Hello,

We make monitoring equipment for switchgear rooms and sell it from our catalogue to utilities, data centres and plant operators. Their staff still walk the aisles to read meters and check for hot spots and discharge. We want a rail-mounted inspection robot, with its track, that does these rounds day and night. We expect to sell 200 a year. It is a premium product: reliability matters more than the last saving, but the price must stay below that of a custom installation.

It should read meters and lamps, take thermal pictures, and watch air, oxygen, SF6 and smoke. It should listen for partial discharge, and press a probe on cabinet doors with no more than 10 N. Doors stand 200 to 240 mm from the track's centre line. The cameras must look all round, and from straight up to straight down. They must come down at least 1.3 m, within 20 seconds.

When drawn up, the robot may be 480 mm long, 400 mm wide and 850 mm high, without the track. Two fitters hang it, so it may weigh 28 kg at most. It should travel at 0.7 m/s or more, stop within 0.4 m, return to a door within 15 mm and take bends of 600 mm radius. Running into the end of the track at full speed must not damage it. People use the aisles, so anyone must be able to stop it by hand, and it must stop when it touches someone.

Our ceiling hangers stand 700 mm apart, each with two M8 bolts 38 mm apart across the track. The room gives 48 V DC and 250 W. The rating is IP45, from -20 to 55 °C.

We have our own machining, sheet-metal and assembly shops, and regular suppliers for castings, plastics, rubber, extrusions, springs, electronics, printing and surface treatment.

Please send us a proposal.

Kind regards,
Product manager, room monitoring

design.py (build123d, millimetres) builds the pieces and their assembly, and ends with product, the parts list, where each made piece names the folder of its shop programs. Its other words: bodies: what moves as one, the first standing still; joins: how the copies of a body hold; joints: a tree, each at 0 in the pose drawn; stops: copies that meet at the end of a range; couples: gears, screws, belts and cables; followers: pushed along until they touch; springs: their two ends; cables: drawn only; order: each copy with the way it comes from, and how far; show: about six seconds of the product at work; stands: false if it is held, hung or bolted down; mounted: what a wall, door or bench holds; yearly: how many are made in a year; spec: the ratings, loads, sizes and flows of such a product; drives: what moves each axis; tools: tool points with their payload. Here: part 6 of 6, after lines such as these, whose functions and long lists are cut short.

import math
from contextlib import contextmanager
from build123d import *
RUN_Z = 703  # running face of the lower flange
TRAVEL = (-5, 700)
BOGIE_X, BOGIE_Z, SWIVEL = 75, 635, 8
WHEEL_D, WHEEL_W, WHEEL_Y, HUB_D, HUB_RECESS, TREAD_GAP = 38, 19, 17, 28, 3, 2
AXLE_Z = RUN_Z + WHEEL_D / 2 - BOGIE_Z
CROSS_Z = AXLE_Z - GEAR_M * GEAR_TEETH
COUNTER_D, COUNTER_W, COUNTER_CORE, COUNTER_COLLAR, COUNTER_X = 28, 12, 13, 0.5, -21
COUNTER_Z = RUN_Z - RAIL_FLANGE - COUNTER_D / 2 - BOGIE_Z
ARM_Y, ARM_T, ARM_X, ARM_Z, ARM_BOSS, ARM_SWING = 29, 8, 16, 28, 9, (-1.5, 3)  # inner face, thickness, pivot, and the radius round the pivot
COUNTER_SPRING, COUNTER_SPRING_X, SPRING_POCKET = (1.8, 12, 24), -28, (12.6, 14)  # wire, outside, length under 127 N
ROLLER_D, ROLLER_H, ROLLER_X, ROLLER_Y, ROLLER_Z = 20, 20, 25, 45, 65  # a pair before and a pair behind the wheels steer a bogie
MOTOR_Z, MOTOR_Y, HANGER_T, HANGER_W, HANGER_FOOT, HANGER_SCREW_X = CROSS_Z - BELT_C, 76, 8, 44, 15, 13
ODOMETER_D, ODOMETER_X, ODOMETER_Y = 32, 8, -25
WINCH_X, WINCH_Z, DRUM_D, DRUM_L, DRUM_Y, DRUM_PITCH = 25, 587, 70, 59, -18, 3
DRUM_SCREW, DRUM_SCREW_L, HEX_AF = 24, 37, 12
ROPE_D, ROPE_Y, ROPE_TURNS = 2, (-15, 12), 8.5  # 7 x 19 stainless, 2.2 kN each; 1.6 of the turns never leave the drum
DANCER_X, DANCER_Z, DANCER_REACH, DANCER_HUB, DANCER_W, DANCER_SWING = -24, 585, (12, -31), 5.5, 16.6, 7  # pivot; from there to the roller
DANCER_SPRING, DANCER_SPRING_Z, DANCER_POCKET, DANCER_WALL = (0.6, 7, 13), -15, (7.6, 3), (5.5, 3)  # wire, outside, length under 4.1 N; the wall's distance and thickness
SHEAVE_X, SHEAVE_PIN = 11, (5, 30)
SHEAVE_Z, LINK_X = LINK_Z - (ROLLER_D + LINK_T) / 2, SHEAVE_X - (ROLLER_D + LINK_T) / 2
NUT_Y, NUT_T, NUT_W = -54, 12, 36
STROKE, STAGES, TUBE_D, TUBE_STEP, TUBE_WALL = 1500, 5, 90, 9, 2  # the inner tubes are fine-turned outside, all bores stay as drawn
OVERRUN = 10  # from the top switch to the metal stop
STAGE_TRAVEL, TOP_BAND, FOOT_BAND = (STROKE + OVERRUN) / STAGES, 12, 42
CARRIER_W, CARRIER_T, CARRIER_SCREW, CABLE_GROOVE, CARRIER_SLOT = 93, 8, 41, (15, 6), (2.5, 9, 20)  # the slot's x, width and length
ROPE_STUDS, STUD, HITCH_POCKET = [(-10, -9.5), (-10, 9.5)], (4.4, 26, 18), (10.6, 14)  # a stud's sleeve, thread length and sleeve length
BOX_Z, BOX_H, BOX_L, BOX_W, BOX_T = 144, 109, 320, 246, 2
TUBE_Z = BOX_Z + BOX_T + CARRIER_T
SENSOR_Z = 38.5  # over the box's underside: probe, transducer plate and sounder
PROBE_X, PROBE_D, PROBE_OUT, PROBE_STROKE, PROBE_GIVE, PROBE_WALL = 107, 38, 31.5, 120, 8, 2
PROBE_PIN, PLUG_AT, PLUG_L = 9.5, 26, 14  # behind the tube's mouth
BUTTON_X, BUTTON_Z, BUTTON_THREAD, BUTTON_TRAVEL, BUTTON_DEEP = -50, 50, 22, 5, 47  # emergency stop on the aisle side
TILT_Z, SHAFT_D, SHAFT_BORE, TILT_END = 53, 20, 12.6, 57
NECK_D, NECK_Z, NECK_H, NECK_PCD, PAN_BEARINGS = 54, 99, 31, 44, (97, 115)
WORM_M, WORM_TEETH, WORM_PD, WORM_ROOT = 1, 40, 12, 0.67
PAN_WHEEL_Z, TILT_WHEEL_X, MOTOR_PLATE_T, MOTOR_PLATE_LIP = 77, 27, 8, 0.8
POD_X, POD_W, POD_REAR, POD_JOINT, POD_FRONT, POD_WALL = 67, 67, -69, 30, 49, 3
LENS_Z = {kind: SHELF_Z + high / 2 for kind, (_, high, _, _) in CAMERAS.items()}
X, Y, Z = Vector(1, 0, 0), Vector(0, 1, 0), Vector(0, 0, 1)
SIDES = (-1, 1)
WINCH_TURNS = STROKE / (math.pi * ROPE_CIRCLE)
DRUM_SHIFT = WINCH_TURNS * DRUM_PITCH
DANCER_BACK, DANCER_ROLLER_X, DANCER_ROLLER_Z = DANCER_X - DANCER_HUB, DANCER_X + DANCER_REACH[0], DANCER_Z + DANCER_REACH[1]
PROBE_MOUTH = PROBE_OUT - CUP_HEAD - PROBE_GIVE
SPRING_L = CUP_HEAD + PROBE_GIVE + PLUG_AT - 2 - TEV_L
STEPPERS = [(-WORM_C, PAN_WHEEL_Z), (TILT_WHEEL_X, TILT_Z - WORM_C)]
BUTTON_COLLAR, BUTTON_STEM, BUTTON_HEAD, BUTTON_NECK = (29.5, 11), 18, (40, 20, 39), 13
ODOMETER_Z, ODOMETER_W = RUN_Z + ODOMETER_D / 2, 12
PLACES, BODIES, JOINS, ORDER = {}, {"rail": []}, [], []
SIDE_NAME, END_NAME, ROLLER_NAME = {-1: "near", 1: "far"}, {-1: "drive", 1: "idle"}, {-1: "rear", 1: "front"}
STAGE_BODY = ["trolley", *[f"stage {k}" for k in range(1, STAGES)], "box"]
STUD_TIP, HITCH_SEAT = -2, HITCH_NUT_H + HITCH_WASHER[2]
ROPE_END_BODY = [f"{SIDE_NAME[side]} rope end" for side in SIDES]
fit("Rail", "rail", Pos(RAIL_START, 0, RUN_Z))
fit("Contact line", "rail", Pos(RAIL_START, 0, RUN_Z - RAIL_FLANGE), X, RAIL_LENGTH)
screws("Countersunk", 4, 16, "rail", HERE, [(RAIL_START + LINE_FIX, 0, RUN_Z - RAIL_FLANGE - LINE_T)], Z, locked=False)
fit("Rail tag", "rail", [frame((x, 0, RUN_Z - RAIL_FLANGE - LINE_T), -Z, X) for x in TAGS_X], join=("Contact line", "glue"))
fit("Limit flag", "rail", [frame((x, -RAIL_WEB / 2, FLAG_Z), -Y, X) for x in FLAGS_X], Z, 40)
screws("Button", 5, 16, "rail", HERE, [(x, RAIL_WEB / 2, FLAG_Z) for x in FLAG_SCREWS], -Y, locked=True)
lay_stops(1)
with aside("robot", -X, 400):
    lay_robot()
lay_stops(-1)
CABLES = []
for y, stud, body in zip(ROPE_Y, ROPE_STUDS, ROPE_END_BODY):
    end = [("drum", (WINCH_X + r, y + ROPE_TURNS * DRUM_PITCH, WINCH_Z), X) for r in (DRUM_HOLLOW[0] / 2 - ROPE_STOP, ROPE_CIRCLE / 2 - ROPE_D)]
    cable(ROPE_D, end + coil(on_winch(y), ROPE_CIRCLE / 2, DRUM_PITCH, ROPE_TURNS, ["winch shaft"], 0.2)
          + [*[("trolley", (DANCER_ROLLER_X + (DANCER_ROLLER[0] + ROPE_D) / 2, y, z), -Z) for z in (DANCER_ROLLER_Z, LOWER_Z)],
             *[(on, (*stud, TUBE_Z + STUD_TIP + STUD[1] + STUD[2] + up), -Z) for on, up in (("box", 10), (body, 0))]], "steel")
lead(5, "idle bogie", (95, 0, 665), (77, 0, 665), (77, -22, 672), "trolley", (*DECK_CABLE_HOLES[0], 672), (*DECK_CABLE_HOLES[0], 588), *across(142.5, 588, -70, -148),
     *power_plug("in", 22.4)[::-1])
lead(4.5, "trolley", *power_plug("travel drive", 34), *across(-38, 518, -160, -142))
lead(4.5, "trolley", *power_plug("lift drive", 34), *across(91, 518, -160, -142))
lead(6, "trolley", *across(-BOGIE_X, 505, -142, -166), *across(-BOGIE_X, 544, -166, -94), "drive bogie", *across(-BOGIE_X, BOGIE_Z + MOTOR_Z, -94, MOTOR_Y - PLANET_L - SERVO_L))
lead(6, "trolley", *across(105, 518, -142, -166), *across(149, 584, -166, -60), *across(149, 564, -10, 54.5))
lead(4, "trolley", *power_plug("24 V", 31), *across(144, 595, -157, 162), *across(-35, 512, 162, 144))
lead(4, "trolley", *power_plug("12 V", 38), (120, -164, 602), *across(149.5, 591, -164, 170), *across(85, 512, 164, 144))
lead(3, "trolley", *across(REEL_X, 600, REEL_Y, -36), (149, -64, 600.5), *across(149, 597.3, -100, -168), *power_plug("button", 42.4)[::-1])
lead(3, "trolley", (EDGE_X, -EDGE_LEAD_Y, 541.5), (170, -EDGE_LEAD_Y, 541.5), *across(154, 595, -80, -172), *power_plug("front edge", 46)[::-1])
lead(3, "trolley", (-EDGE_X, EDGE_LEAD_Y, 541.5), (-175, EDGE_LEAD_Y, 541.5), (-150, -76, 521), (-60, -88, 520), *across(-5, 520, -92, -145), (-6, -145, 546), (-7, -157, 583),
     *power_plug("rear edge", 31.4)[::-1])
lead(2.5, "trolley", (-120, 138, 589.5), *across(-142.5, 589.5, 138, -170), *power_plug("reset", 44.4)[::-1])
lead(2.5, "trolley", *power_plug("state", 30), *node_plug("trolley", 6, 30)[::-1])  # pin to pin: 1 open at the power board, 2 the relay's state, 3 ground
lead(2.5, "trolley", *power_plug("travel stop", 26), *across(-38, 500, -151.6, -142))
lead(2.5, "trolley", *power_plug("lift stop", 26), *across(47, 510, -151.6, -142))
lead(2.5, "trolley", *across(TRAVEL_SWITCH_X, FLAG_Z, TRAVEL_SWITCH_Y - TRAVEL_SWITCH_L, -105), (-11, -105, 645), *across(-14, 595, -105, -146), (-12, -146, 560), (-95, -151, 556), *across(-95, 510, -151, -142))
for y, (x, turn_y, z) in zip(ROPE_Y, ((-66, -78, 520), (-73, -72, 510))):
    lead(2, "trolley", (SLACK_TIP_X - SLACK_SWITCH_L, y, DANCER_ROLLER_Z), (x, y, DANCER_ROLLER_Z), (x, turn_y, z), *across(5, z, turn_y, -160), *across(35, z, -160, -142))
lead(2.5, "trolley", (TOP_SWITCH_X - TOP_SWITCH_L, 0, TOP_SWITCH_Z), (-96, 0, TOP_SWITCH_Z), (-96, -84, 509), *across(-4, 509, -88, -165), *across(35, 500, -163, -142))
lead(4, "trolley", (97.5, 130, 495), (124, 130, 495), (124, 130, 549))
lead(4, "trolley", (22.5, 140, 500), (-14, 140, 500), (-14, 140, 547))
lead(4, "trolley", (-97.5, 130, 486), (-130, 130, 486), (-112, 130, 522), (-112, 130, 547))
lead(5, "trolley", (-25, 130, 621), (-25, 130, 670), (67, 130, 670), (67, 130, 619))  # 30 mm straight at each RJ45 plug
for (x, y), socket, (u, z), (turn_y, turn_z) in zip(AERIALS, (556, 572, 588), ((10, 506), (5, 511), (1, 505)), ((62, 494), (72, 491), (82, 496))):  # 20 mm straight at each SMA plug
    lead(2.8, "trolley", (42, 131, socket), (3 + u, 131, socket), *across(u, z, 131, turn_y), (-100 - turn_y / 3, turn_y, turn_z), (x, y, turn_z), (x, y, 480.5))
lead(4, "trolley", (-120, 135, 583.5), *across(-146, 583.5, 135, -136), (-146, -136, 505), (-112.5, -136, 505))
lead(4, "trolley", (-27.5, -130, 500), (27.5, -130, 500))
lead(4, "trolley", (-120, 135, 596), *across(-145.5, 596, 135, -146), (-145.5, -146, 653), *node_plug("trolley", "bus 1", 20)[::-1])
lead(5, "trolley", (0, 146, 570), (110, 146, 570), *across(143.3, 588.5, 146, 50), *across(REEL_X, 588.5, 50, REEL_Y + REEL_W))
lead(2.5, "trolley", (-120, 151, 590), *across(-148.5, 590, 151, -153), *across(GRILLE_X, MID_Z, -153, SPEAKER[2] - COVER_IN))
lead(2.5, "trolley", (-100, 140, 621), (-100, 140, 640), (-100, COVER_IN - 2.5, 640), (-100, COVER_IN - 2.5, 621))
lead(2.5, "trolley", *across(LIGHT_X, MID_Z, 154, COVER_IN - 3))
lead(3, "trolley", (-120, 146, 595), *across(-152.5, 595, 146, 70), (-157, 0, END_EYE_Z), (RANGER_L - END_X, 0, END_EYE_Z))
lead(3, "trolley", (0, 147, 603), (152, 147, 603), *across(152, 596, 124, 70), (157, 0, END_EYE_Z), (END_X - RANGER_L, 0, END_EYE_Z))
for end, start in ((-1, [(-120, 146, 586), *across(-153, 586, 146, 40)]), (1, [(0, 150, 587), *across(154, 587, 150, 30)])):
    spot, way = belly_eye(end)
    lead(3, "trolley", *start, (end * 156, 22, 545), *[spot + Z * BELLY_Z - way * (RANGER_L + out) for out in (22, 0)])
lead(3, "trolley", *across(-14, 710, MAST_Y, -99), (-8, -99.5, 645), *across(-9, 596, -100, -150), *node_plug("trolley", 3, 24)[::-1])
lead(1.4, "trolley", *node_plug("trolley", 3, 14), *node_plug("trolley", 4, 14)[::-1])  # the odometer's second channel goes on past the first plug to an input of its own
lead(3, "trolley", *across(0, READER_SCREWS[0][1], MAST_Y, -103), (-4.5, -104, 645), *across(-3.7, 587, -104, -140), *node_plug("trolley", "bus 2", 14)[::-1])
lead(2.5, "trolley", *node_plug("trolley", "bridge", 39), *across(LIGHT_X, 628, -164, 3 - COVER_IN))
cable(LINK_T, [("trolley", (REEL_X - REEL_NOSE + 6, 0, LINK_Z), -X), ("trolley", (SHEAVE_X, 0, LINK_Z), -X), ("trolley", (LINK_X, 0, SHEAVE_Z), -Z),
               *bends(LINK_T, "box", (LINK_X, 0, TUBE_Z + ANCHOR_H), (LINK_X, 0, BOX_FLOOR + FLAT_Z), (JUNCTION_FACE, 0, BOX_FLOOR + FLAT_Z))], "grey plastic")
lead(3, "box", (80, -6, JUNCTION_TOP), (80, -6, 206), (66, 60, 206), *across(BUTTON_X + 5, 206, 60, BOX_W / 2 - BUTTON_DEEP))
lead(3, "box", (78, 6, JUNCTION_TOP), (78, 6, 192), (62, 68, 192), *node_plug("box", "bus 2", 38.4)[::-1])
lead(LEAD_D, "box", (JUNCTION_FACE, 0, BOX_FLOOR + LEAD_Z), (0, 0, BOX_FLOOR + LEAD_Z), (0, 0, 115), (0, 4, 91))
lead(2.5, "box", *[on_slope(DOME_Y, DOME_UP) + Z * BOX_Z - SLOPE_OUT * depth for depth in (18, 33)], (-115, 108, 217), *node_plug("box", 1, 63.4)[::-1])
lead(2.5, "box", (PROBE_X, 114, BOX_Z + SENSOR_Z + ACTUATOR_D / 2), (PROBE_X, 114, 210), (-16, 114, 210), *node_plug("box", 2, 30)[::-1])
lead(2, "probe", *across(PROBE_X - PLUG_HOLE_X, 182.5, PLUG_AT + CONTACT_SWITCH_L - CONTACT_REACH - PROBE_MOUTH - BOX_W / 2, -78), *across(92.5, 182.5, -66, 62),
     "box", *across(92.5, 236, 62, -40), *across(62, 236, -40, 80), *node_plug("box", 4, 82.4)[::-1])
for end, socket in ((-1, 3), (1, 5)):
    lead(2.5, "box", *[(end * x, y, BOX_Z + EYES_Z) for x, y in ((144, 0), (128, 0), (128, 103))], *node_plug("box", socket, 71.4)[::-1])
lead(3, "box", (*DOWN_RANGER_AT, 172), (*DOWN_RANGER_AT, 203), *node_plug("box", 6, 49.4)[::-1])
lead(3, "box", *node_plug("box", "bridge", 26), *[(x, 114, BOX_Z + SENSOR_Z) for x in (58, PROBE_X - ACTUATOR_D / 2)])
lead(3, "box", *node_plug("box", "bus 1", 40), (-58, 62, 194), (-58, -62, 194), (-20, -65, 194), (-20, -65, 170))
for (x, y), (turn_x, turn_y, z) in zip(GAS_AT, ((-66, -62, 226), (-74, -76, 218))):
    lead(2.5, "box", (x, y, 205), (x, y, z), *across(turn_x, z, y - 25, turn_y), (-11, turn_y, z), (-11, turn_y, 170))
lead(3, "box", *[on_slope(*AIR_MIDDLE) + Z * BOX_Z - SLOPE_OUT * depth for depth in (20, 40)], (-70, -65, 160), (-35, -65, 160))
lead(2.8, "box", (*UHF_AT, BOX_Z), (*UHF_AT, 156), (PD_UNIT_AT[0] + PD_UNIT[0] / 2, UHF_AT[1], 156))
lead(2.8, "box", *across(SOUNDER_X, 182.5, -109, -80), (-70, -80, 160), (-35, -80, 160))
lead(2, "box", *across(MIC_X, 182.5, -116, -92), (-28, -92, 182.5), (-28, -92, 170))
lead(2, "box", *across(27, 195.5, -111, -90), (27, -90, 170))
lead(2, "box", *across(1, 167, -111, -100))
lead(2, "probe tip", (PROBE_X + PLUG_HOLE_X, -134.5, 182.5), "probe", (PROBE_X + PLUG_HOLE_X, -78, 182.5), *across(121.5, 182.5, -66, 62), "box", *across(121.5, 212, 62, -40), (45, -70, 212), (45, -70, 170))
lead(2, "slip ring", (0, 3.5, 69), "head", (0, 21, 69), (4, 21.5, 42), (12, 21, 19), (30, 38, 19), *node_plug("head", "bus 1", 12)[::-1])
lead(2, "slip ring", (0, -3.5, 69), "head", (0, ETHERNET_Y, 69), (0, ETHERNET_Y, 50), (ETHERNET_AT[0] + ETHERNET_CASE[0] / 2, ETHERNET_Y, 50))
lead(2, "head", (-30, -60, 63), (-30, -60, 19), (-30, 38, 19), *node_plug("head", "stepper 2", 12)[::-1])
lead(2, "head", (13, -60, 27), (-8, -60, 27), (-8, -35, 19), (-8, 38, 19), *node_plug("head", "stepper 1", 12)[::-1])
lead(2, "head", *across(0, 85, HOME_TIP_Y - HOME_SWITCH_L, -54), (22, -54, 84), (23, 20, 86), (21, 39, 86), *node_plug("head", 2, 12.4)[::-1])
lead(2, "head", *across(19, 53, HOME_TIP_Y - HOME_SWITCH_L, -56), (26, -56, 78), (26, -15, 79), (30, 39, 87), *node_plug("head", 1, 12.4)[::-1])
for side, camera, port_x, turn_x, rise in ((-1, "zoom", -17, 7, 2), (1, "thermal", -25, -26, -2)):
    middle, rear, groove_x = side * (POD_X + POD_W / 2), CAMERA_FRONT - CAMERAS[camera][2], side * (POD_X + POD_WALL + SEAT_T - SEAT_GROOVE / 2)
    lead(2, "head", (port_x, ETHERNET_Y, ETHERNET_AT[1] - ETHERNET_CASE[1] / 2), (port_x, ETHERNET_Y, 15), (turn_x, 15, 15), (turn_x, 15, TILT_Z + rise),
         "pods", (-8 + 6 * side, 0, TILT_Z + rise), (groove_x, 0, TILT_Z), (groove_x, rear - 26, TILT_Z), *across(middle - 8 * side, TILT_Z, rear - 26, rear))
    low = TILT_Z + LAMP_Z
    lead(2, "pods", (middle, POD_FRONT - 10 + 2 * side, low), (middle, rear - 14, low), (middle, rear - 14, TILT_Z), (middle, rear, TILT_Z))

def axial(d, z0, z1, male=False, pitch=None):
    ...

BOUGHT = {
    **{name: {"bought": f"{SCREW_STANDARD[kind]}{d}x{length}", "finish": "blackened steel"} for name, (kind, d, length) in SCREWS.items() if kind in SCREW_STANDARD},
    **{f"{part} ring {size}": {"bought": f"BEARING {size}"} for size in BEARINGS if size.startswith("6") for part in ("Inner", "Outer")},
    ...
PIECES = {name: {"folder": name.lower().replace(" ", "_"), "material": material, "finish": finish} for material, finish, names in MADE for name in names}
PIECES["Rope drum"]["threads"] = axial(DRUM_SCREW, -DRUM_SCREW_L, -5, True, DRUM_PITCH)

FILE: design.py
PIECES["Drum nut"]["threads"] = axial(DRUM_SCREW, 0, NUT_T, False, DRUM_PITCH)

WHEELS = [(f"{SIDE_NAME[side]} {END_NAME[end]}", end, side) for end in SIDES for side in SIDES]
DANCERS = [(f"{SIDE_NAME[side]} dancer", y) for side, y in zip(SIDES, ROPE_Y)]
PROBE_Z = BOX_Z + SENSOR_Z


def joint(name, kind, on, at, axis, span=None, moves=None, **more):
    return {"name": name, "type": kind, "on": on, "moves": moves or name, "at": list(at), "axis": list(axis), **({"range": list(span)} if span else {}), **more}


def fitted_spring(name, k, foot, head, length):
    """The entry of a spring's copy that stands on one body and presses on another."""
    ends = [[round(v, 3) for v in (PLACES[name][k] * Pos(0, 0, z)).position] for z in (0, length)]
    return {"copy": f"{name}-{k + 1}", "from": [foot, ends[0]], "to": [head, ends[1]]}


product = {
    "name": "Rail-mounted switchgear inspection robot",
    "yearly": 200,
    "pieces": {**PIECES, **BOUGHT},
    "bodies": BODIES,
    "joins": JOINS,
    "joints": [
        joint("travel", "slide", "rail", (0, 0, RUN_Z), X, TRAVEL, "trolley"),
        *[joint(f"{END_NAME[end]} swivel", "hinge", "trolley", (end * BOGIE_X, 0, BOGIE_Z), Z, (-SWIVEL, SWIVEL), f"{END_NAME[end]} bogie", holds_by="load") for end in SIDES],
        *[joint(f"{name} wheel", "hinge", f"{END_NAME[end]} bogie", (end * BOGIE_X, side * WHEEL_Y, BOGIE_Z + AXLE_Z), Y) for name, end, side in WHEELS],
        *[joint(f"{name} {ROLLER_NAME[s]} roller", "hinge", f"{END_NAME[end]} bogie", (end * BOGIE_X + s * ROLLER_X, side * ROLLER_Y, BOGIE_Z + ROLLER_Z), Z)
          for name, end, side in WHEELS for s in SIDES],
        *[joint(f"{name} counter arm", "hinge", f"{END_NAME[end]} bogie", (end * (BOGIE_X - ARM_X), side * ARM_Y, BOGIE_Z + ARM_Z), -end * Y, ARM_SWING) for name, end, side in WHEELS],
        *[joint(f"{name} counter roller", "hinge", f"{name} counter arm", (end * (BOGIE_X - COUNTER_X), side * ARM_Y, BOGIE_Z + COUNTER_Z), Y) for name, end, side in WHEELS],
        joint("cross shaft", "hinge", "drive bogie", (-BOGIE_X, 0, BOGIE_Z + CROSS_Z), Y),
        joint("travel motor shaft", "hinge", "drive bogie", (-BOGIE_X, MOTOR_Y, BOGIE_Z + MOTOR_Z), Y),
        joint("odometer wheel", "hinge", "trolley", (ODOMETER_X, ODOMETER_Y, ODOMETER_Z), Y),
        # The box hangs on the ropes and slides in stage 4; its joint counts the whole stroke from the trolley
        joint("lift", "slide", "trolley", (0, 0, TUBE_Z), -Z, (-OVERRUN, STROKE), "box"),
        *[joint(f"stage {k}", "slide", STAGE_BODY[k - 1], (0, 0, TUBE_Z), -Z, (-OVERRUN, STAGE_TRAVEL - OVERRUN) if k == 1 else (0, STAGE_TRAVEL)) for k in range(1, STAGES)],
        joint("winch shaft", "hinge", "trolley", (WINCH_X, 0, WINCH_Z), -Y),
        joint("drum", "slide", "winch shaft", (WINCH_X, 0, WINCH_Z), -Y, (-0.2, round(DRUM_SHIFT + 0.05, 1))),
        *[joint(body, "hinge", "trolley", (DANCER_X, y, DANCER_Z), -Y, (0, DANCER_SWING), holds_by="load") for body, y in DANCERS],
        *[joint(f"{body} roller", "hinge", body, (DANCER_ROLLER_X, y, DANCER_ROLLER_Z), Y) for body, y in DANCERS],
        *[joint(body, "slide", "box", (*spot, TUBE_Z), -Z, (0, CARRIER_T + STUD_TIP), holds_by="load") for body, spot in zip(ROPE_END_BODY, ROPE_STUDS)],
        joint("cable roller", "hinge", "trolley", (SHEAVE_X, 0, SHEAVE_Z), Y),
        joint("stop button", "slide", "box", (BUTTON_X, BOX_W / 2 + BUTTON_HEAD[2], BOX_Z + BUTTON_Z), -Y, (0, BUTTON_TRAVEL)),
        joint("probe", "slide", "box", (PROBE_X, -BOX_W / 2, PROBE_Z), -Y, (0, PROBE_STROKE)),
        joint("probe tip", "slide", "probe", (PROBE_X, -BOX_W / 2 - PROBE_MOUTH, PROBE_Z), Y, (0, PROBE_GIVE)),
        joint("pan", "hinge", "box", (0, 0, PAN_BEARINGS[0]), Z, (-180, 180), "head"),
        joint("slip ring", "hinge", "box", (0, 0, PAN_WHEEL_Z), Z),
        joint("tilt", "hinge", "head", (0, 0, TILT_Z), X, (-90, 90), "pods"),
        *[joint(f"{axis} worm", "hinge", "head", (x, 0, z), Y) for axis, (x, z) in zip(("pan", "tilt"), STEPPERS)],
    ],
    # Travel: a flag before each buffer holds the drive down to 0.1 m/s. If that fails, two soft pads take the full 8 J with 570 N: 47 N m on the swivel's bearing.
    # Lift: the top switch ends the way up 10 mm before the metal stop, and the dancers' switches the way down, at full stroke or on an obstacle.
    # The top switch answers only to the innermost tube, so the stages may close in any order.
    "stops": [
        {"joint": "travel", "at": TRAVEL[0], "between": ["Tyre-1", "Stop face-3"]},
        {"joint": "travel", "at": TRAVEL[1], "between": ["Safety hook-3", "Stop face-1"]},
        {"joint": "lift", "at": -OVERRUN, "between": ["Carrier-1", "Tube 0-1"]},
        {"joint": "lift", "at": STROKE, "between": [f"Top band {STAGES}-1", f"Foot band {STAGES}-1"]},
        {"joint": "probe tip", "at": PROBE_GIVE, "between": ["Probe cup-1", "Probe tube-1"]},
    ],
    "couples": [
        *[{"follows": f"{name} wheel", "drive": "travel", "between": [f"Tyre-{k + 1}", "Rail-1"], "friction": True} for k, (name, _, _) in enumerate(WHEELS) if k != 1],
        *[{"follows": f"{name} counter roller", "drive": "travel", "between": [f"Counter roller-{k + 1}", "Rail-1"], "friction": True} for k, (name, _, _) in enumerate(WHEELS)],
        {"follows": "cross shaft", "drive": "near drive wheel", "ratio": -1, "between": ["Axle gear-2", "Axle gear-1"]},
        {"follows": "far drive wheel", "drive": "cross shaft", "ratio": -1, "between": ["Axle gear-3", "Axle gear-4"]},
        {"follows": "travel motor shaft", "drive": "cross shaft", "between": ["Motor pulley-1", "Shaft pulley-1"], "belt": "Travel belt-1"},
        {"follows": "odometer wheel", "drive": "travel", "between": ["Odometer wheel-1", "Rail-1"], "friction": True},
        {"follows": "winch shaft", "drive": "lift", "ratio": 360 * WINCH_TURNS / STROKE, "cable": True},
        {"follows": "drum", "drive": "winch shaft", "ratio": DRUM_PITCH / 360, "between": ["Rope drum-1", "Drum nut-1"]},
        {"follows": "slip ring", "drive": "pan", "ratio": 1, "cable": True},
        *[{"follows": f"{axis} worm", "drive": axis, "ratio": -WORM_TEETH, "between": [f"Worm-{k}", f"Worm wheel-{k}"]} for k, axis in ((1, "pan"), (2, "tilt"))],
    ],
    "followers": [{"joint": f"stage {k}", "between": [f"Tube {k}-1", "Carrier-1"], "toward": 1} for k in range(1, STAGES)]
                 + [{"joint": f"{name} counter arm", "between": [f"Counter roller-{k + 1}", "Rail-1"], "toward": 1} for k, (name, _, _) in enumerate(WHEELS)],
    "springs": [{"copy": "Probe spring-1", "from": ["probe", [PROBE_X, PLUG_AT - PROBE_MOUTH - BOX_W / 2, PROBE_Z]],
                 "to": ["probe tip", [PROBE_X, PLUG_AT - PROBE_MOUTH - BOX_W / 2 - SPRING_L, PROBE_Z]]},
                *[{"copy": f"Rope spring-{k + 1}", "from": [body, [*spot, TUBE_Z + HITCH_SEAT]], "to": ["box", [*spot, TUBE_Z + HITCH_POCKET[1]]]}
                  for k, (body, spot) in enumerate(zip(ROPE_END_BODY, ROPE_STUDS))],
                *[fitted_spring("Counter spring", k, f"{END_NAME[end]} bogie", f"{name} counter arm", COUNTER_SPRING[2]) for k, (name, end, _) in enumerate(WHEELS)],
                *[fitted_spring("Dancer spring", k, "trolley", body, DANCER_SPRING[2]) for k, (body, _) in enumerate(DANCERS)]],
    # The contact switch stops the probe at 8 N on the door; its bridge limits the 60 N push rod to 0.2 A, which is 17 N, lasting and at peak.
    "drives": [
        {"joint": "travel", "by": ["Travel motor-1", "Travel motor shaft-1"], "rated": 100, "peak": 150, "speed": 800, "brake": True},
        {"joint": "lift", "by": ["Lift motor-1", "Lift motor output-1"], "rated": 200, "peak": 400, "speed": 100, "brake": True},
        {"joint": "probe", "by": ["Push rod case-1", "Push rod-1"], "rated": 17, "peak": 17, "speed": 30},
        {"joint": "pan", "by": ["Stepper-1", "Stepper shaft-1"], "rated": 1, "peak": 1.4, "speed": 60},
        {"joint": "tilt", "by": ["Stepper-2", "Stepper shaft-2"], "rated": 1, "peak": 1.4, "speed": 40},
    ],
    # The robot carries nothing but its own instruments.
    "tools": [{"on": "Probe cup-1", "at": [PROBE_X, -BOX_W / 2 - PROBE_OUT, PROBE_Z], "payload_kg": 0},
              {"on": "Zoom window-1", "at": [-POD_X - POD_W / 2, POD_FRONT, TILT_Z + LENS_Z["zoom"]], "payload_kg": 0}],

    # 48 V, 5.2 A: contact line, collector, 5 mm cable (2 x 1.5 mm2), power board with 10 A fuse and surge diode.
    #   Behind a transistor that closes in 40 ms: travel drive and lift drive (2.1 A each, limited to 4.2 A at peak), by 4.5 mm cables. Each feeds
    #   its motor and power-off brake, and reads its encoder, through one 6 mm hybrid cable. Both take their orders from the computer by CAN.
    #   Limit inputs: the travel switch on the travel drive (creep only); on the lift drive the top switch (no raising) and both slack-rope switches
    #   (no lowering). A slack-rope switch conducts only while its dancer stands before it, so a broken lead stops the winch too.
    # Stop loop, 24 V, 30 mA, from the power board's own regulator: stop button (through the flat cable), both touch edges, and a relay that holds itself.
    #   When it opens, both drives lose their safe-torque-off signal and, as a second channel, their 48 V; the brakes fall in. Only the computer's reset
    #   contact closes it again. While that is held, it bridges the edges, never the button, and the drives creep, so that the robot can back off.
    #   The button's second contact cuts the motor rail of box and head: push rod, pan and tilt.
    # 12 V, 5 A: converter behind a 3 A fuse; computer (1.3 A) and router (0.5 A), which has the three aerials. The computer drives both speakers.
    # 24 V, 4.2 A: converter behind a 3 A fuse; through the computer's terminals to the four end rangers, the far lamp and the RS-485 bus:
    #   trolley's node board: both channels of the odometer, the loop's state (inputs), near lamp (bridge), tag reader (bus);
    #   reel and flat cable (24 V, stop loop, RS-485, Ethernet) to the junction in the box, and from there to
    #   the box's node board: twin rangers, downward ranger, smoke sensor, contact switch and the push rod's potentiometer (inputs), push rod (bridge),
    #   discharge unit (bus) with TEV sensor, transducers, UHF antenna, microphone and sounder, and behind it on the bus the oxygen, SF6 and air sensors;
    #   the slip ring, and behind it the head's node board: pan and tilt steppers (A4988, 0.7 A), home switches (inputs); and the Ethernet switch,
    #   whose two leads take data and 24 V through the tilt shaft to the cameras, which serve the white lamp and the microphone.
    # 5 V, 0.5 A: a regulator on each node board. The three boards are alike, so each has sockets that stay empty.
    "cables": CABLES,
    "order": ORDER,
    "show": [
        {"move": {"travel": 420, "pan": 180}, "seconds": 1.2},
        {"move": {"lift": 760, "tilt": 30}, "seconds": 1.2},
        {"move": {"probe": PROBE_STROKE, "tilt": -35, "pan": 140}, "seconds": 0.8},
        {"light": True, "seconds": 0.3},
        {"move": {"probe": 0, "tilt": 0}, "seconds": 0.6},
        {"move": {"lift": 0}, "seconds": 1.1},
        {"move": {"travel": 0, "pan": 0}, "seconds": 1.1},
    ],
    "stands": False,
    "mounted": ["Rail-1"],
    "spec": {"grams": 30000, "volts": 48, "watts": 250, "ip": 45, "celsius": [-20, 55]},
}
